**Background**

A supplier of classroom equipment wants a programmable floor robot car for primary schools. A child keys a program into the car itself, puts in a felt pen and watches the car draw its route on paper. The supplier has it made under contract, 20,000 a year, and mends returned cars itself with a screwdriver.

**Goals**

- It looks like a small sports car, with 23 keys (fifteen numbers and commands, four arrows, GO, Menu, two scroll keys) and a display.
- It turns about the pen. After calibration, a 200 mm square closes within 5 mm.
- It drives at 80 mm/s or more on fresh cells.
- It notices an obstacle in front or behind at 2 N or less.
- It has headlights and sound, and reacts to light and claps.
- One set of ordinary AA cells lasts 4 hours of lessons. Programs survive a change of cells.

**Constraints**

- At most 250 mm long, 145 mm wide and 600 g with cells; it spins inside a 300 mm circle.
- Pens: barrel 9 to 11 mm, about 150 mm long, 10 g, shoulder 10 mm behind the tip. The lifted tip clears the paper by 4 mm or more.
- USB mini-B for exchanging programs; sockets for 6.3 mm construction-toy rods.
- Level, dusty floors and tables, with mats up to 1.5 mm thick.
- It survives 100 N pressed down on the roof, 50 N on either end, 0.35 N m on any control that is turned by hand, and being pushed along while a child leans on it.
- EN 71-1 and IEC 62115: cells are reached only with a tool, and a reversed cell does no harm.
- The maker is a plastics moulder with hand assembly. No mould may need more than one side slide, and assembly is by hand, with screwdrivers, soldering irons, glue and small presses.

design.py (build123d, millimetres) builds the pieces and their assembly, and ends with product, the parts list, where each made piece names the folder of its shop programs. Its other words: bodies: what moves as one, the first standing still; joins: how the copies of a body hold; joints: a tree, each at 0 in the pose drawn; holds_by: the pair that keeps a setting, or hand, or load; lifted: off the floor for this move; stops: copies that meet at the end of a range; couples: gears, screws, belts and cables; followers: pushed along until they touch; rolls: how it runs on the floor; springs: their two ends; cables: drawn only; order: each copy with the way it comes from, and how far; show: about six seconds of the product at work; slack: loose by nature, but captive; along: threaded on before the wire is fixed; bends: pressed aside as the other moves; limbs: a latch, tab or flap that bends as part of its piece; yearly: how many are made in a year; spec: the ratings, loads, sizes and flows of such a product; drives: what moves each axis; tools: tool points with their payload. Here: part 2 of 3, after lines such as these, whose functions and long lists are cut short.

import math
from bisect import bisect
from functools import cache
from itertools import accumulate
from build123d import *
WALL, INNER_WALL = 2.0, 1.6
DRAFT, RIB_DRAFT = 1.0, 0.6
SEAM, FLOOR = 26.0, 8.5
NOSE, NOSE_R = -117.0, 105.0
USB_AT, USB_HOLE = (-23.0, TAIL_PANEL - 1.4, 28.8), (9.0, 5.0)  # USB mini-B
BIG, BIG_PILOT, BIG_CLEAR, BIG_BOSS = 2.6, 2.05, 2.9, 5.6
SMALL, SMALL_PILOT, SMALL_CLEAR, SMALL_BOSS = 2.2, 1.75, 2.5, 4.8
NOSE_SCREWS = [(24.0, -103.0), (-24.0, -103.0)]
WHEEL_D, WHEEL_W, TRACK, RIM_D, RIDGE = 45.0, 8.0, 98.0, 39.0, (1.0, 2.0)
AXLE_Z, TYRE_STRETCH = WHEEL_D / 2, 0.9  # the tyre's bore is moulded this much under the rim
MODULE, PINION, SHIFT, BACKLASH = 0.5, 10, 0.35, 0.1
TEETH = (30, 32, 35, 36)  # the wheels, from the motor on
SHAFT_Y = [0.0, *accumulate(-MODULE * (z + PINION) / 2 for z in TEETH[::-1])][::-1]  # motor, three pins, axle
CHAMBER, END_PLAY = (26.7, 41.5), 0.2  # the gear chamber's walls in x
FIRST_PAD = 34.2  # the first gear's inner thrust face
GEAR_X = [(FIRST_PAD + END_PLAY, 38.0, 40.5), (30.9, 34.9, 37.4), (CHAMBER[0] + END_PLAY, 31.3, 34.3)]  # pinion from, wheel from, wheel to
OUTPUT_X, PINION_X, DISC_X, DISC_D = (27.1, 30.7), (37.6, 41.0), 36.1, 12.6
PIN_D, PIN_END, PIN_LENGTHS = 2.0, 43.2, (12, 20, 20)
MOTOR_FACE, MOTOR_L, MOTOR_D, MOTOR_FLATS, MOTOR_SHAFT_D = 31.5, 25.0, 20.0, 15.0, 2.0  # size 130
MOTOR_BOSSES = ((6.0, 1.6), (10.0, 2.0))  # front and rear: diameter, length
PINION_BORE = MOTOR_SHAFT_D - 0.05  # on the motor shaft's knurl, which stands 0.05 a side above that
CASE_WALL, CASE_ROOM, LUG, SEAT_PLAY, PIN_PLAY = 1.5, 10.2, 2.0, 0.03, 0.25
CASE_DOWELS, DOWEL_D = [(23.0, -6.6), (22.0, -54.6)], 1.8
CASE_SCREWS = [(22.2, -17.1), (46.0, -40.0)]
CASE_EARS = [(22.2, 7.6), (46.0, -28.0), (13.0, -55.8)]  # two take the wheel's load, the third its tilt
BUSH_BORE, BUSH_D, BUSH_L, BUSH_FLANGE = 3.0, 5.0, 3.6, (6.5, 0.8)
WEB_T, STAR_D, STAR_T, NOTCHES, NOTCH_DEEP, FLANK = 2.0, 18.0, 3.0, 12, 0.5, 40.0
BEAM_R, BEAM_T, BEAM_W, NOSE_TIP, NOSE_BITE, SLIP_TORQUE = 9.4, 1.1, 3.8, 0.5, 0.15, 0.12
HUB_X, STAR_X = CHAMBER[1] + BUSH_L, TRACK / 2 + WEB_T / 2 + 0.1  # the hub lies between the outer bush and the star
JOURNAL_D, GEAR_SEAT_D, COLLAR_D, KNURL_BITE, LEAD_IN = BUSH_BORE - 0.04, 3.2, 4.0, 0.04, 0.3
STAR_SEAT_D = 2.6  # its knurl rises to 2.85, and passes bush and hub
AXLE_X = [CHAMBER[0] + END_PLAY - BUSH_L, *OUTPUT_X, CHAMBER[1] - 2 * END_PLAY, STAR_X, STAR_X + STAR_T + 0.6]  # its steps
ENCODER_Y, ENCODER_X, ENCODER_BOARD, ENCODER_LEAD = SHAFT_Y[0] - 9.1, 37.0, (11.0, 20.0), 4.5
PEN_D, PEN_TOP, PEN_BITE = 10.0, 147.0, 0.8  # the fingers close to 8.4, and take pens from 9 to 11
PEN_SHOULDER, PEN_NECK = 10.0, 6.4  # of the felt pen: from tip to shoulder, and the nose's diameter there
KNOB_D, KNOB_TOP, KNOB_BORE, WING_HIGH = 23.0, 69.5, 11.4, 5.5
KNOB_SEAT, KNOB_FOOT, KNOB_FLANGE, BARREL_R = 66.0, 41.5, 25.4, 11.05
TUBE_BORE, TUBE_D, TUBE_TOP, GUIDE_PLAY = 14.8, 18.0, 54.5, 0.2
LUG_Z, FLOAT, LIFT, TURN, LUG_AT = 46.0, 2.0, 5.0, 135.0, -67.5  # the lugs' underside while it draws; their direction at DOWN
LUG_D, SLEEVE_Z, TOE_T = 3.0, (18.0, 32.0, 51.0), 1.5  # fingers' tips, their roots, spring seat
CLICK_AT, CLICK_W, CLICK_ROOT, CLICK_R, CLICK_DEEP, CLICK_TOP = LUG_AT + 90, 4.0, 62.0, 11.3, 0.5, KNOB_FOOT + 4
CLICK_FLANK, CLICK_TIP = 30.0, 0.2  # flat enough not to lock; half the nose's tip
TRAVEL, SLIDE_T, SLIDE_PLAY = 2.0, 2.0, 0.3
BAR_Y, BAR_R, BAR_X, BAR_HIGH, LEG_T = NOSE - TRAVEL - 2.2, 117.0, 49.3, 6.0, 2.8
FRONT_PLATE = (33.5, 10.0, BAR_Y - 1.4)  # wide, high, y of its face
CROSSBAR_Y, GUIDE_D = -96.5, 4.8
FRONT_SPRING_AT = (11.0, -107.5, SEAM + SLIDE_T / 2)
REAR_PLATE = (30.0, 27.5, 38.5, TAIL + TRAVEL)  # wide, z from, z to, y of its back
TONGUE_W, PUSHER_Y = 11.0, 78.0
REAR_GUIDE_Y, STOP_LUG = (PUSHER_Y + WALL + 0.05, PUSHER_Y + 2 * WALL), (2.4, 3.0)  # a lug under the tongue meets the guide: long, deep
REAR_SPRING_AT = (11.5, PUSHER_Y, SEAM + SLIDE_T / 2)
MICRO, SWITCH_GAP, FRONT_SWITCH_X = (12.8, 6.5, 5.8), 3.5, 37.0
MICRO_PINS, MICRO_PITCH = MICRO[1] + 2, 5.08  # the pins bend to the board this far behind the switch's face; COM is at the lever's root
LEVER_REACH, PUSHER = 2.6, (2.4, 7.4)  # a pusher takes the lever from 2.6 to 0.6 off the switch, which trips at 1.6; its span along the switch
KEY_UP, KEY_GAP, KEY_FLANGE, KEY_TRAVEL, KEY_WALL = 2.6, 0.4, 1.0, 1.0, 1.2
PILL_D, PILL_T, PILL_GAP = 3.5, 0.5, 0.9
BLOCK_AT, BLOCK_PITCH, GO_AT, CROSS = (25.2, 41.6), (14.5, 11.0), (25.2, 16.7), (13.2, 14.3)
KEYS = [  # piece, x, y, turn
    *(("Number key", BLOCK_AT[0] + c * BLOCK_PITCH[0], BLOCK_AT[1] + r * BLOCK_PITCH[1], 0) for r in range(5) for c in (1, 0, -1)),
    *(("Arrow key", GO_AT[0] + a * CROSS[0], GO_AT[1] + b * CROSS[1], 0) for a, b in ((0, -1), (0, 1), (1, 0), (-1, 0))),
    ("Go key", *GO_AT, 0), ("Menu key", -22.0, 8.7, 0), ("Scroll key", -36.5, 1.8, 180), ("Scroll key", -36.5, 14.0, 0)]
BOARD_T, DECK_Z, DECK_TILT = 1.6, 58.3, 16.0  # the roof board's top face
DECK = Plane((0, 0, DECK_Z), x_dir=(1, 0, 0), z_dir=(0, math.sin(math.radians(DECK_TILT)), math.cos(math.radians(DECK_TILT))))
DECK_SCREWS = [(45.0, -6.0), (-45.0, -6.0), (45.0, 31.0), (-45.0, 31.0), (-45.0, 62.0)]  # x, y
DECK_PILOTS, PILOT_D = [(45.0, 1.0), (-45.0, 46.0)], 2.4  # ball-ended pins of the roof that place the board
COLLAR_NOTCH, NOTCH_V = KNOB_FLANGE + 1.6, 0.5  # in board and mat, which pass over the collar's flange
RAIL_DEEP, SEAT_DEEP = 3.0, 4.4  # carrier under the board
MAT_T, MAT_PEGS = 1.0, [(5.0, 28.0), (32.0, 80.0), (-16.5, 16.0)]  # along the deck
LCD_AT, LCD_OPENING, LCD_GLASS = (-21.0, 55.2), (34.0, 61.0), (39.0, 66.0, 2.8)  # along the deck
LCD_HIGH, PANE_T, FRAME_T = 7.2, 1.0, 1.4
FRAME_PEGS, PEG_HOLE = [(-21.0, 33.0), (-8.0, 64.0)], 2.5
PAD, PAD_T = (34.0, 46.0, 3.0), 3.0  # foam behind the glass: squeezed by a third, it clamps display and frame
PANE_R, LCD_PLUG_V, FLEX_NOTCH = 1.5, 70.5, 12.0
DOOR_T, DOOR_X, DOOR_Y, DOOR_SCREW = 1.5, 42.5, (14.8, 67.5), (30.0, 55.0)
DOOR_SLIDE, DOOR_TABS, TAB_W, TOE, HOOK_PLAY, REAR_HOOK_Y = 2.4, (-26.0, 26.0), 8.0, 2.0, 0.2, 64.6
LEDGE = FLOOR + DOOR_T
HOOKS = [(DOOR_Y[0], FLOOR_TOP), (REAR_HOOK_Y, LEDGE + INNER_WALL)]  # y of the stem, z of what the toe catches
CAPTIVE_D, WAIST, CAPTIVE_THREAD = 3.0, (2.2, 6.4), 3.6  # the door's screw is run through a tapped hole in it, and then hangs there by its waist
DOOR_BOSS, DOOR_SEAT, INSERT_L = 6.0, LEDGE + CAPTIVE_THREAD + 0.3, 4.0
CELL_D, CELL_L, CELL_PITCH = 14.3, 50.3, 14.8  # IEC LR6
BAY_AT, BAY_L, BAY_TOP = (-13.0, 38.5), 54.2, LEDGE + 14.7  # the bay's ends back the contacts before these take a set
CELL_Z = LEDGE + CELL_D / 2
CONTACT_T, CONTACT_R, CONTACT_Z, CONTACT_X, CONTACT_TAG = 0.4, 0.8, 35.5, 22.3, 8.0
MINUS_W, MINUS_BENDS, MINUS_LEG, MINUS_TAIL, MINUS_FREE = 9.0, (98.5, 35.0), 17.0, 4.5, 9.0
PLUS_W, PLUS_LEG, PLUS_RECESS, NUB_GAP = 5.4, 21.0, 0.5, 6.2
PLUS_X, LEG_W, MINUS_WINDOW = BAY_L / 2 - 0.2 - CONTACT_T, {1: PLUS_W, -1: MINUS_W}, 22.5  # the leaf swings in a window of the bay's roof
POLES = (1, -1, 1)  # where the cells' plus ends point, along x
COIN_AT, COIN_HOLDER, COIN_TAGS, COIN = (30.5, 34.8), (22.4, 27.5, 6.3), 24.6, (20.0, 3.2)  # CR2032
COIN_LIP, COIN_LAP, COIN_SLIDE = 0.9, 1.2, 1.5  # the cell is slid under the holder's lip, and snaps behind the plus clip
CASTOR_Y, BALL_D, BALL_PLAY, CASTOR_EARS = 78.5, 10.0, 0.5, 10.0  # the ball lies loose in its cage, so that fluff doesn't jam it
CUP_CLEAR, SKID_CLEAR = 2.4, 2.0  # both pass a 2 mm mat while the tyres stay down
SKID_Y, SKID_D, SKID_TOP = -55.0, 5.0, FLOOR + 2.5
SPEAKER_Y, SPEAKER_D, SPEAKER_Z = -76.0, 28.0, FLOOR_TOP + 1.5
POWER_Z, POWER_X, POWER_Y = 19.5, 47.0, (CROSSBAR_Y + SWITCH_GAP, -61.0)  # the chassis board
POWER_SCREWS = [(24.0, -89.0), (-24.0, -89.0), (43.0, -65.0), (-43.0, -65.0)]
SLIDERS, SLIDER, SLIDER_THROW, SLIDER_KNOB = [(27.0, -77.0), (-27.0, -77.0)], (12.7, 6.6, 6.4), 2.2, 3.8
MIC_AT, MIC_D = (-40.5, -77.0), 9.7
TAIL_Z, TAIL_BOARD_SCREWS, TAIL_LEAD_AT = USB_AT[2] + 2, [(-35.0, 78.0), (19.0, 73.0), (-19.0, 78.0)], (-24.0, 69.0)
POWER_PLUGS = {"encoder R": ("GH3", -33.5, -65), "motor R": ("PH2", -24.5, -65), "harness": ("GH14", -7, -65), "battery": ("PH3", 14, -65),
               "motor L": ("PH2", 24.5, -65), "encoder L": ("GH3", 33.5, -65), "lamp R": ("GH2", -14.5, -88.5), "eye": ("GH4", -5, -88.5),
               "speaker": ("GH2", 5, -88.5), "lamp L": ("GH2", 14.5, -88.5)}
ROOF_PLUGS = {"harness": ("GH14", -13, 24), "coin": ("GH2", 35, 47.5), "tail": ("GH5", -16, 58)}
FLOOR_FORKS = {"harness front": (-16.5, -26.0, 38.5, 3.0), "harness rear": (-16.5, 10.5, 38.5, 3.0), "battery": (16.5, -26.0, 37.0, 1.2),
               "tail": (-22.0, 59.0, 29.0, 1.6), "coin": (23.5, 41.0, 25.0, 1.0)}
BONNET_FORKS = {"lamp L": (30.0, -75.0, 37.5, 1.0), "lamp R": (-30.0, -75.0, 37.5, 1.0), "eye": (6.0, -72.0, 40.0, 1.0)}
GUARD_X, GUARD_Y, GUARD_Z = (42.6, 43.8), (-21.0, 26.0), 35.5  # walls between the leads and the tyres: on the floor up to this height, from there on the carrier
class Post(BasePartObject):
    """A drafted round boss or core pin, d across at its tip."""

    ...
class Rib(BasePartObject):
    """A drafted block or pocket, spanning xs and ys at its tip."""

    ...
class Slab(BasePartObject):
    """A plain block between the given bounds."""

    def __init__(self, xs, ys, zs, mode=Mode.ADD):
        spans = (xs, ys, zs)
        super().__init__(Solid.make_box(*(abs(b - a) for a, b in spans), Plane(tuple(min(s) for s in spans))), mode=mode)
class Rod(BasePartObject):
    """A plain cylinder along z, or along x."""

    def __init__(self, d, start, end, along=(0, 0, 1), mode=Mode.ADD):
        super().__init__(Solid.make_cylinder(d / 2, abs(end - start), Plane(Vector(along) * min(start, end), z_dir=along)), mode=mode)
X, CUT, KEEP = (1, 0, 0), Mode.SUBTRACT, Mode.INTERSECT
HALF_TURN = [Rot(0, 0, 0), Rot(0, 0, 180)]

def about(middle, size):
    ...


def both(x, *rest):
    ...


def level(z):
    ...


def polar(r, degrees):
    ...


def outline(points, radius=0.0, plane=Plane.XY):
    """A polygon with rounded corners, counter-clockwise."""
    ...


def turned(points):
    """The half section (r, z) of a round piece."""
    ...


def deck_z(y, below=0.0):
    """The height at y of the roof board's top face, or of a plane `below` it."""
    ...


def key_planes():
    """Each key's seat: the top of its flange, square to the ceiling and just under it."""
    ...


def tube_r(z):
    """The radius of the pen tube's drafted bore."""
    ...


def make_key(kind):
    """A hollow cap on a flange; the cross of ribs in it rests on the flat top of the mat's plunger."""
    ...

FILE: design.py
def make_front_bumper():
    """The curved bar and its plate; inside the nose, a crossbar with guide slots, spring pegs and switch pushers."""
    inner_x, arc = BAR_X - LEG_T, lambda x, y, r: (x, y + r - math.sqrt(r * r - x * x))
    wide, high, face = FRONT_PLATE
    spring_x, spring_y, _ = FRONT_SPRING_AT
    with BuildPart() as bumper:
        with BuildSketch(level(SEAM)):
            for x, y, r, corner, mode in ((BAR_X, BAR_Y, BAR_R, 5.0, Mode.ADD), (inner_x, BAR_Y + 2.2, BAR_R - 2.2, 2.5, CUT)):
                with BuildLine() as edge:
                    ThreePointArc(arc(-x, y, r), (0, y), arc(x, y, r))
                    Polyline(arc(x, y, r), (x, CROSSBAR_Y), (-x, CROSSBAR_Y), arc(-x, y, r))
                    fillet(edge.vertices().sort_by(Axis.Y)[:2], corner)
                make_face(mode=mode)
        extrude(amount=BAR_HIGH, taper=DRAFT)
        # number plate
        with BuildSketch(level(SEAM), mode=Mode.PRIVATE) as plate:
            with Locations((0, face + 1.5)):
                RectangleRounded(wide, 3, 0.6)
        extrude(plate.sketch, amount=BAR_HIGH, taper=DRAFT)
        extrude(plate.sketch, amount=BAR_HIGH - high, taper=DRAFT)
        # crossbar, and the tongue that ties the plate to it
        with BuildSketch(level(SEAM)):
            with BuildLine():
                front, x = (NOSE + WALL + 1, NOSE_R - WALL - 1), inner_x + 0.5
                ThreePointArc(arc(-x, *front), (0, front[0]), arc(x, *front))
                Polyline(arc(x, *front), (x, CROSSBAR_Y), (17, CROSSBAR_Y), (17, spring_y), (-17, spring_y), (-17, CROSSBAR_Y), (-x, CROSSBAR_Y), arc(-x, *front))
            make_face()
            with Locations(*both(spring_x, spring_y + 3)):
                RectangleRounded(2.6, 8, 0.8)
            with Locations((0, BAR_Y + 5)):
                Rectangle(TONGUE_W, 7)
            with Locations(*((x, y - TRAVEL / 2) for x, y in NOSE_SCREWS)):
                SlotOverall(GUIDE_D + TRAVEL + 0.2, GUIDE_D + 0.4, rotation=90, mode=CUT)
        extrude(amount=SLIDE_T)
        for x, y in both(FRONT_SWITCH_X, CROSSBAR_Y):
            Rib([x + u for u in PUSHER], (y - 1, y + SWITCH_GAP - LEVER_REACH - 0.05), SEAM, SEAM - 3.6)
    return bumper.part


def make_rear_bumper():
    """The plate on the tail."""
    wide, low, high, back = REAR_PLATE
    with BuildPart() as bumper:
        with BuildSketch(level(SEAM)):
            with Locations((0, (PUSHER_Y + back + WALL) / 2)):
                Rectangle(TONGUE_W, back + WALL - PUSHER_Y - 0.4)
            with Locations(*both(REAR_SPRING_AT[0], PUSHER_Y - 3)):
                RectangleRounded(2.6, 8, 0.8)
        extrude(amount=SLIDE_T)
        Rib(about(0, wide), (PUSHER_Y + 0.05, PUSHER_Y + WALL - 0.05), SEAM, TAIL_Z - 0.3)
        Rib(PUSHER, (PUSHER_Y - SWITCH_GAP + LEVER_REACH + 0.05, PUSHER_Y + 1), SEAM, TAIL_Z - 0.3)
        stop = REAR_GUIDE_Y[1] + TRAVEL + 0.06
        Rib(about(0, TONGUE_W - 0.2), (stop, stop + STOP_LUG[0]), SEAM, SEAM - STOP_LUG[1])
        with BuildSketch(level(low)):
            with Locations((0, back + WALL / 2)):
                RectangleRounded(wide, WALL, 0.6)
        extrude(amount=high - low, taper=DRAFT)
    return bumper.part


def make_battery_door():
    """Slides shut on four hooks; the screw locks it, and stays in it."""
    with BuildPart() as door:
        with BuildSketch(level(FLOOR)):
            with Locations((0, sum(DOOR_Y) / 2)):
                RectangleRounded(2 * DOOR_X, DOOR_Y[1] - DOOR_Y[0], 1.0)
            with Locations(DOOR_SCREW):
                Circle(CAPTIVE_D / 2, mode=CUT)
            with Locations(*((x, REAR_HOOK_Y - TOE / 2) for x in DOOR_TABS)):
                Rectangle(TAB_W, TOE, mode=CUT)
        extrude(amount=DOOR_T)
        for y, catch in HOOKS:
            under = catch + HOOK_PLAY
            hook = [(y, LEDGE), (y + 1.5, LEDGE), (y + 1.2, under + 1.4), (y - TOE, under + 1.4), (y - TOE, under + 0.3), (y - 1.2, under), (y, under)]
            for x in DOOR_TABS:
                extrude(outline(hook, plane=Plane.YZ.offset(x)), amount=TAB_W / 2, both=True)
        # the boss that the screw clamps to the body; the loosened screw's thread hides in it
        with Locations(DOOR_SCREW):
            Post(DOOR_BOSS, LEDGE, DOOR_SEAT)
            Post(CAPTIVE_D + 0.25, DOOR_SEAT, LEDGE, mode=CUT)
        # thumb grip
        with Locations((0, sum(DOOR_Y) / 2)):
            with GridLocations(0, 3, 1, 4):
                Rib((-10, 10), (-0.4, 0.4), FLOOR, FLOOR - 0.5, 15)
    return door.part


# ================================================================ pen holder
def make_pen_collar():
    """The knob in the roof. Its barrel turns the sleeve by two forks and lets it float, and has two click arms."""
    r, bore, under, barrel = KNOB_D / 2, KNOB_BORE / 2, KNOB_TOP - WALL, TUBE_D / 2 + 0.35
    flange, fork, nose = (KNOB_SEAT - 1.5, KNOB_SEAT), LUG_D / 2 + 0.1, CLICK_R + CLICK_DEEP
    base = CLICK_TIP + (nose - BARREL_R + 0.2) / math.tan(math.radians(CLICK_FLANK))
    with BuildPart() as collar:
        revolve(turned([(bore + 0.1, KNOB_TOP), (r - 0.5, KNOB_TOP), (r - 0.06, KNOB_TOP - 0.5), (r, flange[1]), (KNOB_FLANGE / 2, flange[1]), (KNOB_FLANGE / 2, flange[0]),
                        (r - 0.2, flange[0]), (BARREL_R, KNOB_FOOT), (barrel + 0.5, KNOB_FOOT), (barrel + 0.15, KNOB_FOOT + 0.6), (barrel - 0.1, under), (bore + 0.92, under),
                        (bore + 0.86, under - 3.6), (bore + 0.6, under - 4), (bore, under - 4)]), axis=Axis.Z)
        with BuildPart(mode=Mode.PRIVATE) as gaps:
            # a fork with a flared mouth, and a quarter turn on, the slits and the relief of an arm
            Rib((bore + 2, r + 1), about(0, 2 * fork), KNOB_FOOT - 1, LUG_Z + LIFT + LUG_D + 2)
            extrude(outline([*both(fork + 1.4, KNOB_FOOT), *both(fork, KNOB_FOOT + 2)[::-1]], plane=Plane.YZ.offset(bore + 2)), amount=5, dir=X)
            with Locations(*((x, 0) for x, _ in both(CLICK_W / 2 + 0.6, 0))):
                Rib((-0.5, 0.5), (bore + 2, r + 1), KNOB_FOOT - 1, CLICK_ROOT)
            extrude(outline([(barrel - 1, KNOB_FOOT), (barrel + 0.75, KNOB_FOOT), (barrel - 0.1, CLICK_ROOT), (barrel - 1, CLICK_ROOT)], plane=Plane.YZ), amount=CLICK_W / 2 + 0.3, both=True)
        with PolarLocations(0, 2, LUG_AT):
            add(gaps.part, mode=CUT)
        with BuildPart(mode=Mode.PRIVATE) as ridge:
            extrude(outline([(BARREL_R - 0.2, -base), (nose, -CLICK_TIP), (nose, CLICK_TIP), (BARREL_R - 0.2, base)], plane=level(KNOB_FOOT)), amount=flange[0] - KNOB_FOOT, taper=-RIB_DRAFT)
        with PolarLocations(0, 2, CLICK_AT):
            add(ridge.part)
        # finger wings, which flare into the knob's face
        with BuildPart(mode=Mode.PRIVATE) as wing:
            with BuildSketch(Plane.XZ) as side:
                add(outline([(bore + 0.4, KNOB_TOP - 1), (r - 0.6, KNOB_TOP - 1), (r - 0.9, KNOB_TOP + WING_HIGH), (bore + 0.9, KNOB_TOP + WING_HIGH)]))
                fillet(side.vertices().group_by(Axis.Y)[-1], 2.0)
            extrude(amount=3, both=True)
            with BuildSketch(Plane.YZ) as across:
                half = [(2.9, KNOB_TOP - 1), (2.9, KNOB_TOP), (1.4, KNOB_TOP + 0.1), (1.2, KNOB_TOP + WING_HIGH + 0.5)]
                add(outline([*half, *((-y, z) for y, z in half[::-1])]))
                fillet(across.vertices().filter_by_position(Axis.Y, KNOB_TOP + 0.05, KNOB_TOP + 1), 1.4)
            extrude(amount=r, mode=KEEP)
            Rod(KNOB_D - 1.1, KNOB_TOP - 1, KNOB_TOP + WING_HIGH + 1, mode=KEEP)
        with Locations(*HALF_TURN):
            add(wing.part)
    return collar.part


def sleeve_bores():
    """(r, z) from the sleeve's mouth down to the fingers' tips, and down to the legs' toes."""
    (tips, roots, seat), grip, bore = SLEEVE_Z, PEN_D / 2 - PEN_BITE, KNOB_BORE / 2
    mouth = [(bore + 0.12, seat + 2), (bore - 0.06, roots)]
    return ([*mouth, (grip, tips + 1.5), (grip, tips)],
            [*mouth, (bore - 0.26, PEN_SHOULDER), (PEN_NECK / 2 + 0.3, PEN_SHOULDER), (PEN_NECK / 2 - 0.08, PEN_SHOULDER - 0.4), (PEN_NECK / 2 - 0.3, PEN_SHOULDER - TOE_T)])


def finger_sectors():
    """Every other sixth of the sleeve below its roots."""
    with BuildPart() as sectors:
        for angle in (0, 120, 240):
            extrude(outline([(0, 0), polar(10, angle), polar(10, angle + 60)]), amount=SLEEVE_Z[1])
    return sectors.part


def make_pen_sleeve():
    """Three fingers, drawn a little into the pen, grip it. Three legs between them run in the tube down to the floor, and their toes
    centre the pen's nose and stop its shoulder. Two lugs ride on the tube's cam."""
    (tips, roots, seat), (fingers, legs) = SLEEVE_Z, sleeve_bores()
    bore, lug, foot = KNOB_BORE / 2, LUG_Z + LUG_D / 2, PEN_SHOULDER - TOE_T
    r = lambda z: tube_r(z) - GUIDE_PLAY / 2
    with BuildPart(mode=Mode.PRIVATE) as grip:
        revolve(turned([(PEN_D / 2 - PEN_BITE + 1.1, tips), (r(roots), roots), *fingers[1:]]), axis=Axis.Z)
        add(finger_sectors(), mode=KEEP)
    with BuildPart() as sleeve:
        revolve(turned([(r(foot) - 0.5, foot), (r(foot + 0.5), foot + 0.5), (r(lug), lug), (r(lug) - 0.04, seat), (bore + 0.95, seat), (bore + 0.85, seat + 2), *legs]), axis=Axis.Z)
        add(finger_sectors(), mode=CUT)
        add(grip.part)
        with PolarLocations(0, 6):
            Rib((2, TUBE_BORE / 2 + 1), (-0.5, 0.5), foot - 1, roots + 4, mode=CUT)
        for turn in HALF_TURN:
            with Locations(turn * Pos(0, 0, lug)):
                Rod(LUG_D, bore + 0.6, BARREL_R - 0.1, X)
    return sleeve.part


def make_spring(spring):
    with BuildPart() as coil:
        Rod(spring["outer"], 0, spring["fitted_length"])
        Rod(spring["outer"] - 2 * spring["wire"], 0, spring["fitted_length"], mode=CUT)
    return coil.part


def make_felt_pen():
    r = PEN_D / 2
    with BuildPart() as pen:
        revolve(turned([(0, 0), (0.4, 0), (1, 3), (1.8, 3), (PEN_NECK / 2, PEN_SHOULDER), (r - 0.6, PEN_SHOULDER), (r, PEN_SHOULDER + 4), (r, PEN_TOP - 5.5), (r - 0.6, PEN_TOP - 5.5),
                        (r - 0.6, PEN_TOP - 0.4), (r - 1, PEN_TOP), (0, PEN_TOP)]), axis=Axis.Z)
    return pen.part


# ================================================================ keypad and display, under the roof
@cache
def key_domes():
    """For each key: its dome's place (u, v) on the deck, and the height of the plunger's top."""
    return [tuple(DECK.to_local_coords(p.origin - p.z_dir * KEY_FLANGE)) for p in key_planes()]


def deck_spot(x, y, below=0.0):
    """Along the deck, where a vertical screw passes."""
    return tuple(DECK.to_local_coords(Vector(x, y, deck_z(y, below))))[:2]


def make_key_mat():
    """A sheet with a dome for each key. A carbon pill is moulded onto the stub in each dome, and closes the comb under it."""
    with BuildPart() as mat:
        with BuildSketch():
            add(outline([(41.5, -5), (41.5, 6), (45.5, 9), (45.5, 26), (41.5, 29), (41.5, 35), (45.5, 37), (45.5, 91), (3, 91), (3, 18.6), (-42, 18.6), (-42, -5)], 1.0))
            add(collar_notch(), mode=CUT)
        extrude(amount=MAT_T)
        with Locations(*MAT_PEGS):
            Post(PEG_HOLE + 0.3, 0, -BOARD_T)
        domes, hollows = [], []
        for (u, v, high), seat in zip(key_domes(), key_planes()):
            cap = Plane(DECK.location.inverse() * seat.offset(-KEY_FLANGE).location)
            with BuildPart(mode=Mode.PRIVATE) as dome:
                with Locations((u, v)):
                    add(revolve(turned([(0, 0.5), (4.7, 0.5), (4.7, MAT_T), (2.8, 3), (2.5, high + 1), (0, high + 1)]), axis=Axis.Z, mode=Mode.PRIVATE))
                split(bisect_by=cap, keep=Keep.BOTTOM)
            domes.append(dome.part)
            hollows.append(Pos(u, v) * revolve(turned([(0, PILL_GAP + PILL_T), (PILL_D / 2, PILL_GAP + PILL_T), (PILL_D / 2 + 0.05, 2.2), (2.7, 2.2), (4, 0.8), (4.05, -0.1), (0, -0.1)]),
                                               axis=Axis.Z, mode=Mode.PRIVATE))
        add(domes)
        add(hollows, mode=CUT)
    return mat.part


def make_key_pill():
    with BuildPart() as pill:
        Rod(PILL_D, 0, PILL_T)
    return pill.part


def collar_notch():
    with BuildSketch() as notch:
        with Locations((0, NOTCH_V - 10)):
            SlotCenterToCenter(20, COLLAR_NOTCH, rotation=90)
    return notch.sketch


def make_roof_board():
    with BuildPart() as board:
        with BuildSketch():
            add(outline([(48, -10), (48, 82), (45.5, 85), (45.5, 92), (2, 92), (2, 77), (-48, 77), (-48, -10)], 1.0))
            add(collar_notch(), mode=CUT)
            with Locations(*(deck_spot(x, y, BOARD_T / 2) for x, y in DECK_SCREWS)):
                Circle(1.5, mode=CUT)
            with Locations(*(deck_spot(x, y, 0.35) for x, y in DECK_PILOTS)):
                Circle(PILOT_D / 2 + 0.2, mode=CUT)
            with Locations(*MAT_PEGS, *FRAME_PEGS):
                Circle(PEG_HOLE / 2, mode=CUT)
        extrude(amount=BOARD_T)
    return board.part


def make_board_carrier():
    """Rails under the sloping key board, with level seats for its upright screws, and a skirt that keeps the leads off each tyre."""
    (x, front), _, (_, middle), _, (_, rear) = DECK_SCREWS
    top, low, keys_x = 64, 28, BLOCK_AT[0]
    rails = [((x, x), (front, 80)), ((-x, -x), (front, rear)), ((keys_x, keys_x), (front, 83)), ((-29, -29), (front, middle)),
             ((-x, x), (middle, middle)), ((-x, x), (rear, rear)), ((keys_x, x), (front, front)), ((-x, -29), (front, front))]
    with BuildPart() as carrier:
        for xs, ys in rails:
            Rib((xs[0] - 1, xs[1] + 1), (ys[0] - 1, ys[1] + 1), top, low)
        split(bisect_by=DECK.offset(-BOARD_T - RAIL_DEEP))
        for way in (1, -1):
            Rib([way * x for x in GUARD_X], GUARD_Y, top, GUARD_Z)
        for sx, sy in DECK_SCREWS:
            seat = deck_z(sy, BOARD_T) - SEAT_DEEP
            with Locations((sx, sy)):
                Post(5.4, seat + 7, seat)
                Post(SMALL_CLEAR, seat + 7, seat, mode=CUT)
        split(bisect_by=DECK.offset(-BOARD_T), keep=Keep.BOTTOM)
    return carrier.part


def make_lcd_frame():
    wide, long, _ = LCD_GLASS
    with BuildPart() as frame:
        Rib(about(0, wide + 2 * FRAME_T), about(0, long + 2 * FRAME_T), 0, LCD_HIGH - 0.2)
        Rib(about(0, wide + 0.2), about(0, long + 0.2), LCD_HIGH, FRAME_T, mode=CUT)
        # the display's flat cable folds round the glass's edge in a gap of the end wall, and leaves through the floor
        Rib(about(0, FLEX_NOTCH), (long / 2 - 1, long / 2 + 2 * FRAME_T), LCD_HIGH, FRAME_T, mode=CUT)
        Slab(about(0, FLEX_NOTCH), (long / 2 - 9, long / 2 - 3), (0, FRAME_T), mode=CUT)
        with Locations(*((u - LCD_AT[0], v - LCD_AT[1]) for u, v in FRAME_PEGS)):
            Rod(PEG_HOLE - 0.2, -BOARD_T, 0)
    return frame.part


def make_lcd_pad():
    with BuildPart() as pad:
        with BuildSketch():
            RectangleRounded(*PAD)
        extrude(amount=PAD_T)
    return pad.part


def make_lcd_window():
    with BuildPart() as pane:
        with BuildSketch():
            RectangleRounded(*LCD_GLASS[:2], PANE_R)
        extrude(amount=PANE_T)
    return pane.part


def make_lcd():
    with BuildPart() as glass:
        Slab(about(0, LCD_GLASS[0]), about(0, LCD_GLASS[1]), (0, LCD_GLASS[2]))
    return glass.part


# ================================================================ drive
def gear_outline(teeth):
    """Involute teeth. A pinion has a tooth on +x and a positive shift; a wheel has a gap on -x and the negative one."""
    shift, start = (SHIFT, 0) if teeth == PINION else (-SHIFT, 180 + 180 / teeth)
    pitch, angle = MODULE * teeth / 2, math.radians(20)
    base, tip, root = pitch * math.cos(angle), pitch + MODULE * (1 + shift), pitch - MODULE * (1.25 - shift)
    involute = lambda r: math.tan(math.acos(base / r)) - math.acos(base / r)
    thick = MODULE * (math.pi / 2 + 2 * shift * math.tan(angle)) - BACKLASH / 2
    half = lambda r: math.degrees(thick / (2 * pitch) + involute(pitch) - involute(max(r, base)))
    radii = [root + (tip - root) * k / 5 for k in range(6)]
    edges = []
    for n in range(teeth):
        a, b = start + n * 360 / teeth, start + (n + 1) * 360 / teeth
        edges += [Edge.make_spline([polar(r, a - half(r)) for r in radii]),
                  Edge.make_three_point_arc(polar(tip, a - half(tip)), polar(tip, a), polar(tip, a + half(tip))),
                  Edge.make_spline([polar(r, a + half(r)) for r in radii[::-1]]),
                  Edge.make_three_point_arc(polar(root, a + half(root)), polar(root, (a + b) / 2), polar(root, b - half(root)))]
    return Face(Wire(edges))

def make_compound_gear(stage):
    """Wheel and pinion on a sleeve that spans the gear chamber. z is the car's x."""
    pinion, wheel, end = GEAR_X[stage]
    first = pinion if stage == 0 else CHAMBER[0] + END_PLAY
    with BuildPart() as gear:
        extrude(Pos(0, 0, pinion) * gear_outline(PINION), amount=wheel - pinion)
        extrude(Pos(0, 0, wheel) * gear_outline(TEETH[stage]), amount=end - wheel)
        Post(3.8, end, CHAMBER[1] - END_PLAY)
        if first < pinion:
            Post(3.8, pinion, first)
        Rod(PIN_D + 0.1, first, CHAMBER[1], mode=CUT)
    return gear.part


def make_output_gear():
    with BuildPart() as gear:
        extrude(Pos(0, 0, OUTPUT_X[0]) * gear_outline(TEETH[-1]), amount=OUTPUT_X[1] - OUTPUT_X[0])
        # recess that evens the wall
        revolve(turned([(3.2, OUTPUT_X[1]), (3.3, OUTPUT_X[0] + 1.8), (6.5, OUTPUT_X[0] + 1.8), (6.6, OUTPUT_X[1])]), axis=Axis.Z, mode=CUT)
        Rod(GEAR_SEAT_D - KNURL_BITE, *OUTPUT_X, mode=CUT)
    return gear.part


def make_motor_pinion():
    with BuildPart() as gear:
        extrude(Pos(0, 0, PINION_X[0]) * gear_outline(PINION), amount=PINION_X[1] - PINION_X[0])
        Rod(PINION_BORE, *PINION_X, mode=CUT)
    return gear.part


def make_encoder_disc():
    with BuildPart() as disc:
        with BuildSketch(level(DISC_X - 0.5)):
            Circle(DISC_D / 2)
            with PolarLocations(DISC_D / 2, 8):
                Rectangle(4.4, 1.8, mode=CUT)
        extrude(amount=1)
        Post(4.2, DISC_X - 0.5, MOTOR_FACE + MOTOR_BOSSES[0][1] + 0.4)
        Post(4.2, DISC_X + 0.5, PINION_X[0])
        Rod(PINION_BORE, MOTOR_FACE, PINION_X[0], mode=CUT)
    return disc.part


def axle_profile():
    """(r, z) along the output shaft: journal, knurled gear seat, collar, journal for bush and hub, knurled seat of the clutch's star."""
    steps = zip((JOURNAL_D, GEAR_SEAT_D, COLLAR_D, JOURNAL_D, STAR_SEAT_D), AXLE_X, AXLE_X[1:])
    points = [(d / 2, z) for d, *ends in steps for z in ends]
    points[2], points[7] = (GEAR_SEAT_D / 2, AXLE_X[1] + LEAD_IN), (JOURNAL_D / 2, STAR_X - LEAD_IN)
    (r0, z0), (r1, z1) = points[0], points[-1]
    return [(r0 - LEAD_IN, z0), (r0, z0 + LEAD_IN), *points[1:-1], (r1, z1 - LEAD_IN), (r1 - LEAD_IN, z1)]


def make_output_shaft():
    with BuildPart() as shaft:
        revolve(turned([(0, AXLE_X[0]), *axle_profile(), (0, AXLE_X[-1])]), axis=Axis.Z)
    return shaft.part


def make_bush():
    """z = 0 is the flange's thrust face."""
    bore, r, (flange, thick) = BUSH_BORE / 2, BUSH_D / 2, BUSH_FLANGE
    with BuildPart() as bush:
        revolve(turned([(bore, 0), (flange / 2, 0), (flange / 2, thick), (r, thick), (r, BUSH_L - LEAD_IN), (r - LEAD_IN, BUSH_L), (bore, BUSH_L)]), axis=Axis.Z)
    return bush.part


def clutch_tooth(tip, high):
    """A nose or a notch on +y, pointing at the axis from the radius `tip` outward."""
    foot = NOSE_TIP / 2 + high / math.tan(math.radians(FLANK))
    return [*both(NOSE_TIP / 2, tip), *both(foot, tip + high)[::-1]]


def make_wheel_hub():
    """It turns on the shaft only when the clutch slips. Two thin beams span the rim, and their noses are drawn NOSE_BITE into the star.
    z = 0 is the wheel's middle plane."""
    rim, side, (ridge, ridge_w), end, web = RIM_D / 2, WHEEL_W / 2, RIDGE, HUB_X - TRACK / 2, WEB_T / 2
    bore, tip = JOURNAL_D / 2 + 0.04, STAR_D / 2 - NOTCH_DEEP - NOSE_BITE
    half = [(rim - 1.6, web), (rim - 1.5, side), (rim - 0.4, side), (rim, side - 1.2), (rim, ridge_w / 2), (rim + ridge - 0.1, ridge_w / 2)]
    with BuildPart(mode=Mode.PRIVATE) as window:
        Slab(about(0, RIM_D), (tip - 1, BEAM_R + BEAM_T + 1.2), (-web, web))
        Rod(RIM_D - 3.2, -web, web, mode=KEEP)
    with BuildPart(mode=Mode.PRIVATE) as beam:
        nose = clutch_tooth(tip, BEAM_R - tip)
        extrude(outline([nose[0], nose[3], (rim, BEAM_R), (rim, BEAM_R + BEAM_T), (-rim, BEAM_R + BEAM_T), (-rim, BEAM_R), nose[2], nose[1]]), amount=BEAM_W, taper=RIB_DRAFT)
        Rod(RIM_D - 2, 0, BEAM_W, mode=KEEP)
    with BuildPart() as hub:
        revolve(turned([(bore, web), *half, (rim + ridge, 0), *((r, -z) for r, z in half[::-1]), (3.3, -web), (3.2, end), (bore + LEAD_IN, end), (bore, end + LEAD_IN)]), axis=Axis.Z)
        with Locations(*HALF_TURN):
            add(window.part, mode=CUT)
            add(beam.part)
    return hub.part


def make_clutch_star():
    """z = 0 is the face toward the hub's web; the chamfer there spreads the beams as the star is pressed on."""
    r, bore = STAR_D / 2, (STAR_SEAT_D - KNURL_BITE) / 2
    with BuildPart() as star:
        revolve(turned([(bore + LEAD_IN, 0), (r - 0.8, 0), (r, 0.8), (r, STAR_T), (bore, STAR_T), (bore, LEAD_IN)]), axis=Axis.Z)
        with BuildSketch():
            with PolarLocations(0, NOTCHES):
                add(outline(clutch_tooth(r - NOTCH_DEEP, 1)))
        extrude(amount=STAR_T, mode=CUT)
    return star.part


def make_tyre():
    bore, side, (ridge, ridge_w) = (RIM_D - TYRE_STRETCH) / 2, WHEEL_W / 2, RIDGE
    half = [(bore + ridge, ridge_w / 2), (bore, ridge_w / 2), (bore, side), (WHEEL_D / 2, side)]
    with BuildPart() as tyre:
        with BuildSketch(Plane.XZ) as section:
            add(outline([*half, *((r, -z) for r, z in half[::-1])]))
            fillet(section.vertices().group_by(Axis.X)[-1], 2.0)
        revolve(axis=Axis.Z)
    return tyre.part


def case_rooms():
    """The gear case's pockets in plan: motor, encoder, first gear, the other gears, the encoder board's slot."""
    motor, flats = SHAFT_Y[0], MOTOR_FLATS / 2 + 0.15
    return [((MOTOR_FACE - MOTOR_L - 0.1, MOTOR_FACE + 0.1), (motor - flats, motor + flats)),
            ((MOTOR_FACE + 1.6, CHAMBER[1]), (ENCODER_Y, motor + flats + 0.35)),
            ((FIRST_PAD, CHAMBER[1]), (motor, SHAFT_Y[2])),
            (CHAMBER, (SHAFT_Y[1] + 2.8, 10.1)),
            (about(ENCODER_X, ENCODER_BOARD[0] + 0.3), (ENCODER_Y - BOARD_T - 0.2, ENCODER_Y + 0.1))]


def half_seat(d, start, end):
    """A seat along x in the gear case's parting, with a lead-in on both edges."""
    r = (d + SEAT_PLAY) / 2
    with BuildPart() as seat:
        Rod(2 * r, start, end, X)
        half = [(r + LEAD_IN - 0.5, -0.5), (r + LEAD_IN, 0), (r + LEAD_IN - 0.5, 0.5)]
        extrude(outline([*half, *((-y, z) for y, z in half[::-1])], plane=Plane.YZ.offset(start)), amount=end - start, dir=X)
    return seat.part


def make_gear_case(way):
    """One half of the clamshell, on side `way` of the shafts' plane z = 0. The lower one, -1, takes the closing screws."""
    motor, (front, rear) = SHAFT_Y[0], MOTOR_BOSSES
    back = MOTOR_FACE - MOTOR_L
    pins = list(zip(SHAFT_Y[1:4], PIN_LENGTHS))
    with BuildPart(mode=Mode.PRIVATE) as bosses:
        for y, long in pins:
            with Locations((0, y)):
                Rod(PIN_D + 2.4, PIN_END - long - 1.2, PIN_END + 1.2, X)
        Rod(BUSH_D + 3, AXLE_X[0], CHAMBER[1] - END_PLAY + BUSH_L - 0.2, X)
        split(bisect_by=Plane.XY, keep=Keep.TOP if way > 0 else Keep.BOTTOM)
    with BuildPart() as case:
        with BuildSketch(mode=Mode.PRIVATE) as rooms:
            for xs, ys in case_rooms():
                add(outline([(xs[0], ys[0]), (xs[1], ys[0]), (xs[1], ys[1]), (xs[0], ys[1])]))
        outer = [(back - 1.6, motor - 9.15), (ENCODER_X - 7.1, motor - 9.15), (ENCODER_X - 7.1, ENCODER_Y - 3.3), (ENCODER_X + 7.1, ENCODER_Y - 3.3),
                 (ENCODER_X + 7.1, ENCODER_Y + 1.6), (CHAMBER[1] + CASE_WALL, ENCODER_Y + 1.6), (CHAMBER[1] + CASE_WALL, 11.6), (CHAMBER[0] - CASE_WALL, 11.6), (CHAMBER[0] - CASE_WALL, SHAFT_Y[1] + 1.3),
                 (MOTOR_FACE - 0.5, SHAFT_Y[1] + 1.3), (MOTOR_FACE - 0.5, motor + 9.15), (back - 1.6, motor + 9.15)]
        extrude(outline(outer), amount=way * (CASE_ROOM + CASE_WALL - 0.1), taper=RIB_DRAFT)
        add(bosses.part)
        # a flange leads the wheel's load past the pins' seats to the ear, and a web ties the gear chamber to the motor's housing
        Rib((CHAMBER[1] + 1, PIN_END + 0.9), (CASE_SCREWS[1][1], 0), 0, way * LUG)
        Rib((CHAMBER[0] - CASE_WALL + 0.2, CHAMBER[0] + 0.5), (motor + 8.6, SHAFT_Y[1] + 1.9), 0, way * CASE_ROOM)
        # lugs for the closing screws, and ears that go on the chassis
        for spot in CASE_SCREWS + CASE_EARS:
            x, y = spot
            root = (x, motor - 8.6) if y < motor else (CHAMBER[0] - 1 if x < CHAMBER[0] else CHAMBER[1] + 1, y)
            pilot = way < 0 and spot in CASE_SCREWS
            with BuildSketch():
                SlotCenterPoint(tuple((a + b) / 2 for a, b in zip(spot, root)), root, BIG_BOSS)
            extrude(amount=way * (7.5 if pilot else LUG), taper=RIB_DRAFT)
            with Locations(spot):
                Post(BIG_PILOT - 0.1 if pilot else BIG_CLEAR, 0, way * (7.5 if pilot else LUG), mode=CUT)
        # two dowels of the cover place it on the case
        for x, y in CASE_DOWELS:
            Rib((x - 2.2, x + 2.6), (y - 2.9, y + 2.9), 0, way * LUG)
            with Locations((x, y)):
                if way > 0:
                    Rod(DOWEL_D, 0, LEAD_IN - LUG + 0.2)
                    Post(DOWEL_D - 2 * LEAD_IN, LEAD_IN - LUG + 0.2, 0.2 - LUG, 45)
                else:
                    Rod(DOWEL_D + 0.1, 0, -LUG, mode=CUT)
        extrude(rooms.sketch, amount=way * CASE_ROOM, taper=RIB_DRAFT, mode=CUT)
        # half seats for the pins, the bushes and the motor; notches for the leads
        for y, long in pins:
            with Locations((0, y)):
                add(half_seat(PIN_D, PIN_END - long - PIN_PLAY, PIN_END + PIN_PLAY), mode=CUT)
        add(half_seat(BUSH_D, AXLE_X[0] - 0.5, HUB_X), mode=CUT)
        Rod(BUSH_FLANGE[0] + 0.3, CHAMBER[0] + END_PLAY - BUSH_FLANGE[1], CHAMBER[1] - END_PLAY + BUSH_FLANGE[1], X, mode=CUT)
        with Locations((0, motor)):
            add([half_seat(front[0], MOTOR_FACE - 1, MOTOR_FACE + 3), half_seat(rear[0], back - 3, back + 1)], mode=CUT)
            Slab((back - 3, back + 1), (-7.2, 7.2), (-1, 1), mode=CUT)
        Rib(about(ENCODER_X, 7.4), (ENCODER_Y - 5, ENCODER_Y - 1), 0, way * 7.5, mode=CUT)
    return case.part


def make_motor():
    """Can, end cap and tags of a size 130 motor. z = 0 is its face."""
    (nose_d, nose_l), (tail_d, tail_l) = MOTOR_BOSSES
    with BuildPart() as can:
        Rod(MOTOR_D, -MOTOR_L, 0)
        Slab(about(0, MOTOR_FLATS), about(0, MOTOR_D), (-MOTOR_L, 0), mode=KEEP)
        Rod(nose_d, 0, nose_l)
        Rod(tail_d, -MOTOR_L - tail_l, -MOTOR_L)
        for x, _ in both(6.1, 0):
            Slab(about(x, 1.6), (-0.2, 0.2), (-MOTOR_L - 3.4, -MOTOR_L))
        Rod(MOTOR_SHAFT_D + 0.04, -MOTOR_L, nose_l, mode=CUT)
    return can.part


def make_motor_shaft():
    with BuildPart() as shaft:
        Rod(MOTOR_SHAFT_D, -MOTOR_L + 0.1, PINION_X[1] - MOTOR_FACE)
    return shaft.part


def make_encoder_board():
    with BuildPart() as board:
        Slab(about(0, ENCODER_BOARD[0]), about(0, ENCODER_BOARD[1]), (0, BOARD_T))
    return board.part


def make_light_barrier():
    with BuildPart() as fork:
        Slab((-2.75, 2.75), (-1.3, 1.3), (0, 4.8))
        Slab((-1.5, 1.5), (-2, 2), (1.5, 5), mode=CUT)
    return fork.part


# ================================================================ supports, battery and electrics
def make_castor_cup():
    """Holds the ball against the body's pad. z = 0 is the floor."""
    r = BALL_D / 2 + BALL_PLAY
    with BuildPart() as cup:
        with BuildSketch(level(BALL_D - 1.8)):
            SlotCenterToCenter(2 * CASTOR_EARS, 6.5)
            Circle(r + 1.7)
            with Locations(*both(CASTOR_EARS, 0)):
                Circle(SMALL_CLEAR / 2, mode=CUT)
        extrude(amount=1.8)
        revolve(turned([(0, CUP_CLEAR), (r + 0.2, CUP_CLEAR), (r + 1.5, BALL_D / 2), (r + 1.6, BALL_D - 1), (0, BALL_D - 1)]), axis=Axis.Z)
        revolve(turned([(0, 1), (4.6, 1), (4.65, CUP_CLEAR + 0.5), (r - 0.2, CUP_CLEAR + 1.5), (r, BALL_D / 2), (r + 0.08, BALL_D), (0, BALL_D)]), axis=Axis.Z, mode=CUT)
    return cup.part


def make_skid():
    r = SKID_D / 2
    with BuildPart() as skid:
        with BuildSketch(Plane.XZ) as section:
            add(outline([(0, SKID_CLEAR), (r + 0.3, SKID_CLEAR), (r + 1, FLOOR), (r, FLOOR), (r, SKID_TOP - LEAD_IN), (r - LEAD_IN, SKID_TOP),
                         (SMALL_PILOT / 2 + 0.04, SKID_TOP), (SMALL_PILOT / 2 - 0.04, SKID_CLEAR + 2.2), (0, SKID_CLEAR + 2.2)]))
            fillet(section.vertices().group_by(Axis.Y)[0].sort_by(Axis.X)[-1], 2.8)
        revolve(axis=Axis.Z)
    return skid.part


def contact_foot():
    """From the screw to where the legs' first bend begins."""
    return PLUS_X - CONTACT_X - CONTACT_R


def make_contact(legs):
    """A foot with a screw hole, and a leg for each (y, pole) of `legs`: 1 is a stiff plus leg, -1 a sprung minus leg.
    One with a single leg has a solder tag. The cell lies toward +x."""
    mid, foot = CONTACT_R + CONTACT_T / 2, contact_foot()
    with BuildPart() as contact:
        with BuildSketch():
            add(outline(contact_outline(legs)))
            Circle(SMALL_CLEAR / 2, mode=CUT)
            if len(legs) == 1:
                with Locations((CONTACT_TAG - 1.5, 0)):
                    Circle(0.6, mode=CUT)
        extrude(amount=CONTACT_T)
        for y, pole in legs:
            with BuildLine(Plane.XZ, mode=Mode.PRIVATE) as path:
                bend = JernArc((-foot, CONTACT_T / 2), (-1, 0), mid, 90 if pole > 0 else MINUS_BENDS[0])
                leg = PolarLine(bend @ 1, PLUS_LEG if pole > 0 else MINUS_LEG, direction=bend % 1)
                if pole < 0:
                    knee = JernArc(leg @ 1, leg % 1, mid, -MINUS_BENDS[1])
                    PolarLine(knee @ 1, MINUS_TAIL, direction=knee % 1)
            strip = Plane((-foot, 0, CONTACT_T / 2), x_dir=(0, 1, 0), z_dir=(-1, 0, 0)) * Face.make_rect(LEG_W[pole], CONTACT_T)
            add(Pos(0, y) * sweep(strip, path.wire(), mode=Mode.PRIVATE))
    return contact.part


def contact_outline(legs):
    foot, spans = contact_foot(), [about(y, LEG_W[pole]) for y, pole in legs]
    low, high = spans[0][0], spans[-1][1]
    if len(legs) == 1:
        return [(-foot, low), (3, low), (3, -1.5), (CONTACT_TAG, -1.5), (CONTACT_TAG, 1.5), (3, 1.5), (3, high), (-foot, high)]
    return [(-foot, low), (3, low), (3, high), (-foot, high), (-foot, spans[1][0]), (-2.4, spans[1][0]), (-2.4, spans[0][1]), (-foot, spans[0][1])]


def bridge_legs(way):
    return list(zip(about(0, CELL_PITCH), (-way, way)))


def make_terminal_contact():
    return make_contact([(0, -1)])


def make_plus_terminal_contact():
    return make_contact([(0, 1)])


def make_bridge_contact():
    return make_contact(bridge_legs(1))


def make_mirrored_bridge_contact():
    with BuildPart() as contact:
        add(make_bridge_contact())
        mirror(about=Plane.XZ, mode=Mode.REPLACE)
    return contact.part


def make_power_board():
    with BuildPart() as board:
        with BuildSketch():
            with Locations((0, sum(POWER_Y) / 2)):
                RectangleRounded(2 * POWER_X, POWER_Y[1] - POWER_Y[0], 2)
            with Locations(*POWER_SCREWS):
                Circle(SMALL_CLEAR / 2, mode=CUT)
        extrude(amount=BOARD_T)
    return board.part


def make_tail_board():
    x, y, _ = USB_AT
    with BuildPart() as board:
        with BuildSketch():
            add(outline([(-39, 63.5), (23, 63.5), (23, 80), (x + 6.5, 84), (x + 6.5, y - 1.45), (x - 6.5, y - 1.45), (x - 6.5, 82), (-39, 82)], 1.0))
            with Locations(*TAIL_BOARD_SCREWS):
                Circle(SMALL_CLEAR / 2, mode=CUT)
        extrude(amount=BOARD_T)
    return board.part


def make_usb_socket():
    """Mini-B: a shell of 7.7 x 3.9 with its tongue; the mouth is at y = 0 and faces +y."""
    with BuildPart() as socket:
        extrude(outline([(-3.85, 0), (3.85, 0), (3.85, 3.95), (-3.85, 3.95)], 0.4, Plane.XZ), amount=9.2)
        extrude(outline([*both(3.1, 0.4), (-3.1, 1.5), (-3.45, 2), (-3.45, 3.55), (3.45, 3.55), (3.45, 2), (3.1, 1.5)], plane=Plane.XZ), amount=6.5, mode=CUT)
        Slab((-2.5, 2.5), (-7, -1), (1.9, 2.8))
    return socket.part


def make_micro_switch():
    """Lies on its side, on the board's face z = 0; the face with the button is y = 0 and looks to -y."""
    wide, deep, high = MICRO
    with BuildPart() as switch:
        Slab(about(0, wide), (0, deep), (0, high))
        Slab((-3.8, -2.8), (-0.7, 0), about(high / 2, 2.8))
        Slab((-5.6, -5.4), (0, 3), about(high / 2, 3.6), mode=CUT)  # the lever's seat
        with GridLocations(MICRO_PITCH, 0, 3, 1):
            Slab(about(0, 0.9), (deep, MICRO_PINS), about(high / 2, 0.4))
            Slab(about(0, 0.9), about(MICRO_PINS, 0.4), (0, high / 2 + 0.2))
    return switch.part


def make_switch_lever():
    high, tip = MICRO[2], LEVER_REACH
    with BuildPart() as lever:
        strip = [(-5.6, 3), (-5.6, -0.6), (5.2, -tip), (6.2, -tip), (6.2, -tip + 0.2), (5.22, -tip + 0.2), (-5.4, -0.44), (-5.4, 3)]
        extrude(Pos(0, 0, high / 2) * outline(strip), amount=1.8, both=True)
    return lever.part


def make_slide_switch():
    wide, deep, high = SLIDER
    with BuildPart() as switch:
        Slab(about(0, wide), about(0, deep), (-high, 0))
        Slab(about(0, SLIDER_KNOB + SLIDER_THROW + 0.04), about(0, SLIDER_KNOB + 0.1), (-high, 1 - high), mode=CUT)
        Slab(about(0, SLIDER_KNOB + SLIDER_THROW + 3), about(0, SLIDER_KNOB + 1.1), (1 - high, 3.1 - high), mode=CUT)
    return switch.part


def make_switch_knob():
    high = SLIDER[2]
    with BuildPart() as knob:
        Slab(about(0, SLIDER_KNOB), about(0, SLIDER_KNOB), (-high - 5.5, 1 - high))
        Slab(about(0, SLIDER_KNOB + 2), about(0, SLIDER_KNOB + 1), (1 - high, 3.05 - high))
    return knob.part


def make_connector(kind):
    """An upright JST header with its keyed plug."""
    ways = int(kind[2:])
    wide, deep, high = (2 * ways + 1.9, 4.5, 6.0) if kind[:2] == "PH" else (1.25 * ways + 3.25, 4.25, 4.05)
    with BuildPart() as connector:
        Slab(about(0, wide), about(0, deep), (0, high))
        Slab(about(0, wide - 0.8), about(0, deep - 0.8), (high, high + 1.7))
        Slab(about(0, 2), (-deep / 2, 0), (high, high + 1.2))
    return connector.part


def make_lamp(d):
    """A leaded LED or phototransistor; z = 0 is the back of its flange."""
    high = 1.72 * d
    with BuildPart() as lamp:
        Rod(d, 0, high)
        fillet(lamp.edges().sort_by(Axis.Z)[-1], d / 2 - 0.05)
        Rod(d + 0.8, 0, 1)
        with Locations(*both(1.25, 0)):
            Slab((-0.25, 0.25), (-0.25, 0.25), (-4, 0))
    return lamp.part


def make_speaker():
    r = SPEAKER_D / 2
    with BuildPart() as speaker:
        revolve(turned([(0, 1.2), (4, 1.6), (r - 1.5, 0.4), (r - 1.5, 0), (r, 0), (r, 2.2), (7, 3), (7, 4.6), (0, 4.6)]), axis=Axis.Z)
    return speaker.part


def make_microphone():
    with BuildPart() as capsule:
        Rod(MIC_D, -6.5, 0)
        fillet(capsule.edges().sort_by(Axis.Z)[0], 0.5)
    return capsule.part


def make_coin_holder():
    """Open downward; z = 0 is its rim. A fixed lip laps the cell's edge opposite the plus clip."""
    (wide, long, high), floor = COIN_HOLDER, COIN_LIP + COIN[1] + 0.3
    with BuildPart() as holder:
        Slab(about(0, wide), about(0, long), (0, high))
        with BuildSketch(Plane((0, COIN_SLIDE / 2, 0))):
            SlotCenterToCenter(COIN_SLIDE, COIN[0] + 0.2, rotation=90)
        extrude(amount=floor, mode=CUT)
        Slab(about(0, wide), (-long / 2, COIN_LAP - COIN[0] / 2), (0, COIN_LIP))
        Slab(about(0, wide), (-4, 4), (0, 2), mode=CUT)
        Slab((-1.5, 1.5), (0, COIN_TAGS / 2), (0, floor), mode=CUT)
        Slab((-0.8, 0.8), (-COIN_TAGS / 2, 0), (floor - 0.2, floor), mode=CUT)
        Slab((-1.5, 1.5), about(COIN_TAGS / 2, 0.2), (0, high), mode=CUT)
        Slab((-0.8, 0.8), about(-COIN_TAGS / 2, 0.2), (floor - 0.2, high), mode=CUT)
    return holder.part


def make_coin_contact(plus):
    """The holder's contacts with their solder tags: a leaf on the cell's minus face, and a clip that presses it under the lip and hooks over its plus face."""
    y, top, floor, r = COIN_TAGS / 2 + 0.1, COIN_HOLDER[2] + 4.5, COIN_LIP + COIN[1] + 0.3, COIN[0] / 2 - 0.15
    clip = [(y, top), (y, floor - 0.2), (r + 0.2, COIN_LIP + 0.8), (r + 0.2, COIN_LIP - 0.2), (r - 1, COIN_LIP - 0.2), (r - 1, COIN_LIP), (r, COIN_LIP),
            (r, COIN_LIP + 0.9), (y - 0.2, floor - 0.1), (y - 0.2, top)]
    leaf = [(-y, top), (-y, floor - 0.2), (-6, floor - 0.2), (0, floor - 0.5), (1.5, floor - 0.3), (1.5, floor - 0.1), (0, floor - 0.3), (-6, floor), (0.2 - y, floor), (0.2 - y, top)]
    with BuildPart() as contact:
        extrude(outline(clip if plus else leaf, plane=Plane.YZ), amount=1.5 if plus else 0.8, both=True)
    return contact.part


def make_coin_cell():
    with BuildPart() as cell:
        Rod(COIN[0], 0, COIN[1])
        fillet(cell.edges().filter_by(GeomType.CIRCLE), 0.4)
    return cell.part


def make_cell():
    with BuildPart() as cell:
        Rod(CELL_D, 0, CELL_L - 1.2)
        chamfer(cell.edges().filter_by(GeomType.CIRCLE), 0.4)
        Rod(5.1, CELL_L - 1.2, CELL_L)
    return cell.part


def make_screw(d, long, pointed=True):
    """A pan head screw with a cross recess; z = 0 is under the head."""
    head, high = (1.9 * d, 0.83 * d) if pointed else (5.6, 2.4)
    tip = [(0.1 * d, -long), (d / 2, 0.8 * d - long)] if pointed else [(d / 2 - 0.3, -long), (d / 2, 0.3 - long)]
    with BuildPart() as screw:
        revolve(turned([(0, -long), *tip, (d / 2, 0), (head / 2, 0), (head / 2, 0.58 * high), (head / 3, high), (0, high)]), axis=Axis.Z)
        with PolarLocations(0, 2, 0, 180):
            Slab(about(0, d), about(0, 0.22 * d), (0.4 * high, high), mode=CUT)
    return screw.part


def make_captive_screw():
    d, long = WAIST
    with BuildPart() as screw:
        add(make_screw(CAPTIVE_D, long + CAPTIVE_THREAD, False))
        revolve(turned([(d / 2, 0), (2, 0), (2, -long), (d / 2, -long)]), axis=Axis.Z, mode=CUT)
    return screw.part


def make_insert():
    with BuildPart() as insert:
        Rod(4.0, -INSERT_L, 0)
        Rod(CAPTIVE_D, -INSERT_L, 0, mode=CUT)
    return insert.part


def make_ball():
    with BuildPart() as ball:
        Sphere(BALL_D / 2)
    return ball.part


def make_pin(long):
    with BuildPart() as pin:
        Rod(PIN_D, 0, long)
        chamfer(pin.edges().filter_by(GeomType.CIRCLE), 0.2)
    return pin.part


# ================================================================ places and lists for the assembly
UNITS = [Pos(0, 0, AXLE_Z), Pos(0, 0, AXLE_Z) * Rot(0, 180, 0)]  # the right drive is the left one turned over
SIDES = ("left", "right")
DOWNWARD = Rot(180, 0, 0)
ROOF_UNDERSIDE = DECK.location * Pos(0, 0, -BOARD_T)
FRAME = DECK.location * Pos(*LCD_AT)
FRONT_SWITCHES = [Pos(x, y, POWER_Z + BOARD_T) for x, y in both(FRONT_SWITCH_X, POWER_Y[0])]
REAR_SWITCH = Pos(0, PUSHER_Y - SWITCH_GAP, TAIL_Z) * DOWNWARD  # the front ones' switch, turned over under its board
BUMPER_SPRINGS = [Pos(x, y, z) * Rot(-90 * way, 0, 0) for at, way in ((FRONT_SPRING_AT, 1), (REAR_SPRING_AT, -1)) for x, y, z in both(*at)]
CELLS = [Pos(BAY_AT[0], BAY_AT[1] + k * CELL_PITCH, CELL_Z) * Rot(0, 90 * way, 0) * Pos(0, 0, PLUS_X - CELL_L) for k, way in enumerate(POLES, -1)]
PLUGS = {**{("Power board-1", name): (kind, Pos(x, y, POWER_Z + BOARD_T)) for name, (kind, x, y) in POWER_PLUGS.items()},
         **{("Roof board-1", name): (kind, ROOF_UNDERSIDE * Pos(u, v) * DOWNWARD) for name, (kind, u, v) in ROOF_PLUGS.items()}}


def along_x(y=0.0, x=0.0):
    return Plane((x, y, 0), x_dir=(0, 1, 0), z_dir=X).location


def in_units(piece, *places):
    return [unit * place * piece for unit in UNITS for place in places or [Pos()]]


def keys_of(kind):
    key = make_key(kind)
    return [seat.location * key for k, seat in zip(KEYS, key_planes()) if k[0] == kind]


def plugs_of(kind):
    connector = make_connector(kind)
    return [place * connector for k, place in PLUGS.values() if k == kind]


def numbered(kinds):
    return [f"{kind}-{kinds[:n + 1].count(kind)}" for n, kind in enumerate(kinds)]


def copies(name, *numbers):
    return [f"{name}-{n}" for n in numbers]


def put(what, way=(0, 0, 1), travel=40, **more):
    return {"put": [what] if isinstance(what, str) else list(what), "from": list(way), "travel": travel, **more}


def group(name, *steps):
    return {"group": name, "steps": list(steps)}


def wire(d, colour, *points, start=None, end=None):
    """A lead through the points; it leaves along `start` and arrives along `end`."""
    p = [Vector(q) for q in points]
    ways = [((b - a).normalized() + (c - b).normalized()) for a, b, c in zip(p, p[1:], p[2:])]
    ways = [Vector(start or p[1] - p[0]), *ways, Vector(end or p[-1] - p[-2])]
    return {"d": d, "finish": f"{colour} plastic", "through": [["chassis", list(q), list(w.normalized())] for q, w in zip(p, ways)]}


def twin(part, pin, points, plug, apart, **ends):
    """A red and a black lead from the pins either side of `part` to a plug; on the way they lie `apart` either side of the points."""
    return [wire(0.9, colour, Vector(part) + Vector(pin) * way, *(Vector(p) + Vector(apart) * way for p in points), mouth(*plug, -0.6 * way), **ends)
            for colour, way in (("red", 1), ("black", -1))]


def mouth(board, name, along=0.0):
    """Where the leads enter a plug."""
    kind, place = PLUGS[f"{board} board-1", name]
    return tuple((place * Pos(along, 0, 7.7 if kind[:2] == "PH" else 5.75)).position)


def in_fork(name, over=0.0):
    x, y, z, _ = {**FLOOR_FORKS, **BONNET_FORKS}[name]
    return (x, y, z + over)


def tag_of(place, up):
    """The hole in a terminal contact's solder tag, on its upper or its lower face."""
    return tuple((place * Pos(CONTACT_TAG - 1.5, 0, CONTACT_T * up)).position)


def click_arm(n):
    """Arm n of the pen collar, which bends inward about its root."""
    angle = CLICK_AT + 180 * (n - 1)
    corners = [Vector(r, w).rotate(Axis.Z, angle) for r in (TUBE_D / 2 + 0.3, CLICK_R + 0.8) for w in about(0, CLICK_W)]
    box = [[pick(p.X for p in corners), pick(p.Y for p in corners), z] for pick, z in ((min, KNOB_FOOT - 0.5), (max, CLICK_ROOT))]
    return {"name": f"click arm {n}", "of": "Pen collar-1", "box": box, "at": [*polar(BARREL_R - 0.7, angle), CLICK_ROOT], "axis": [*polar(1, angle + 90), 0], "range": [0, 2.5]}
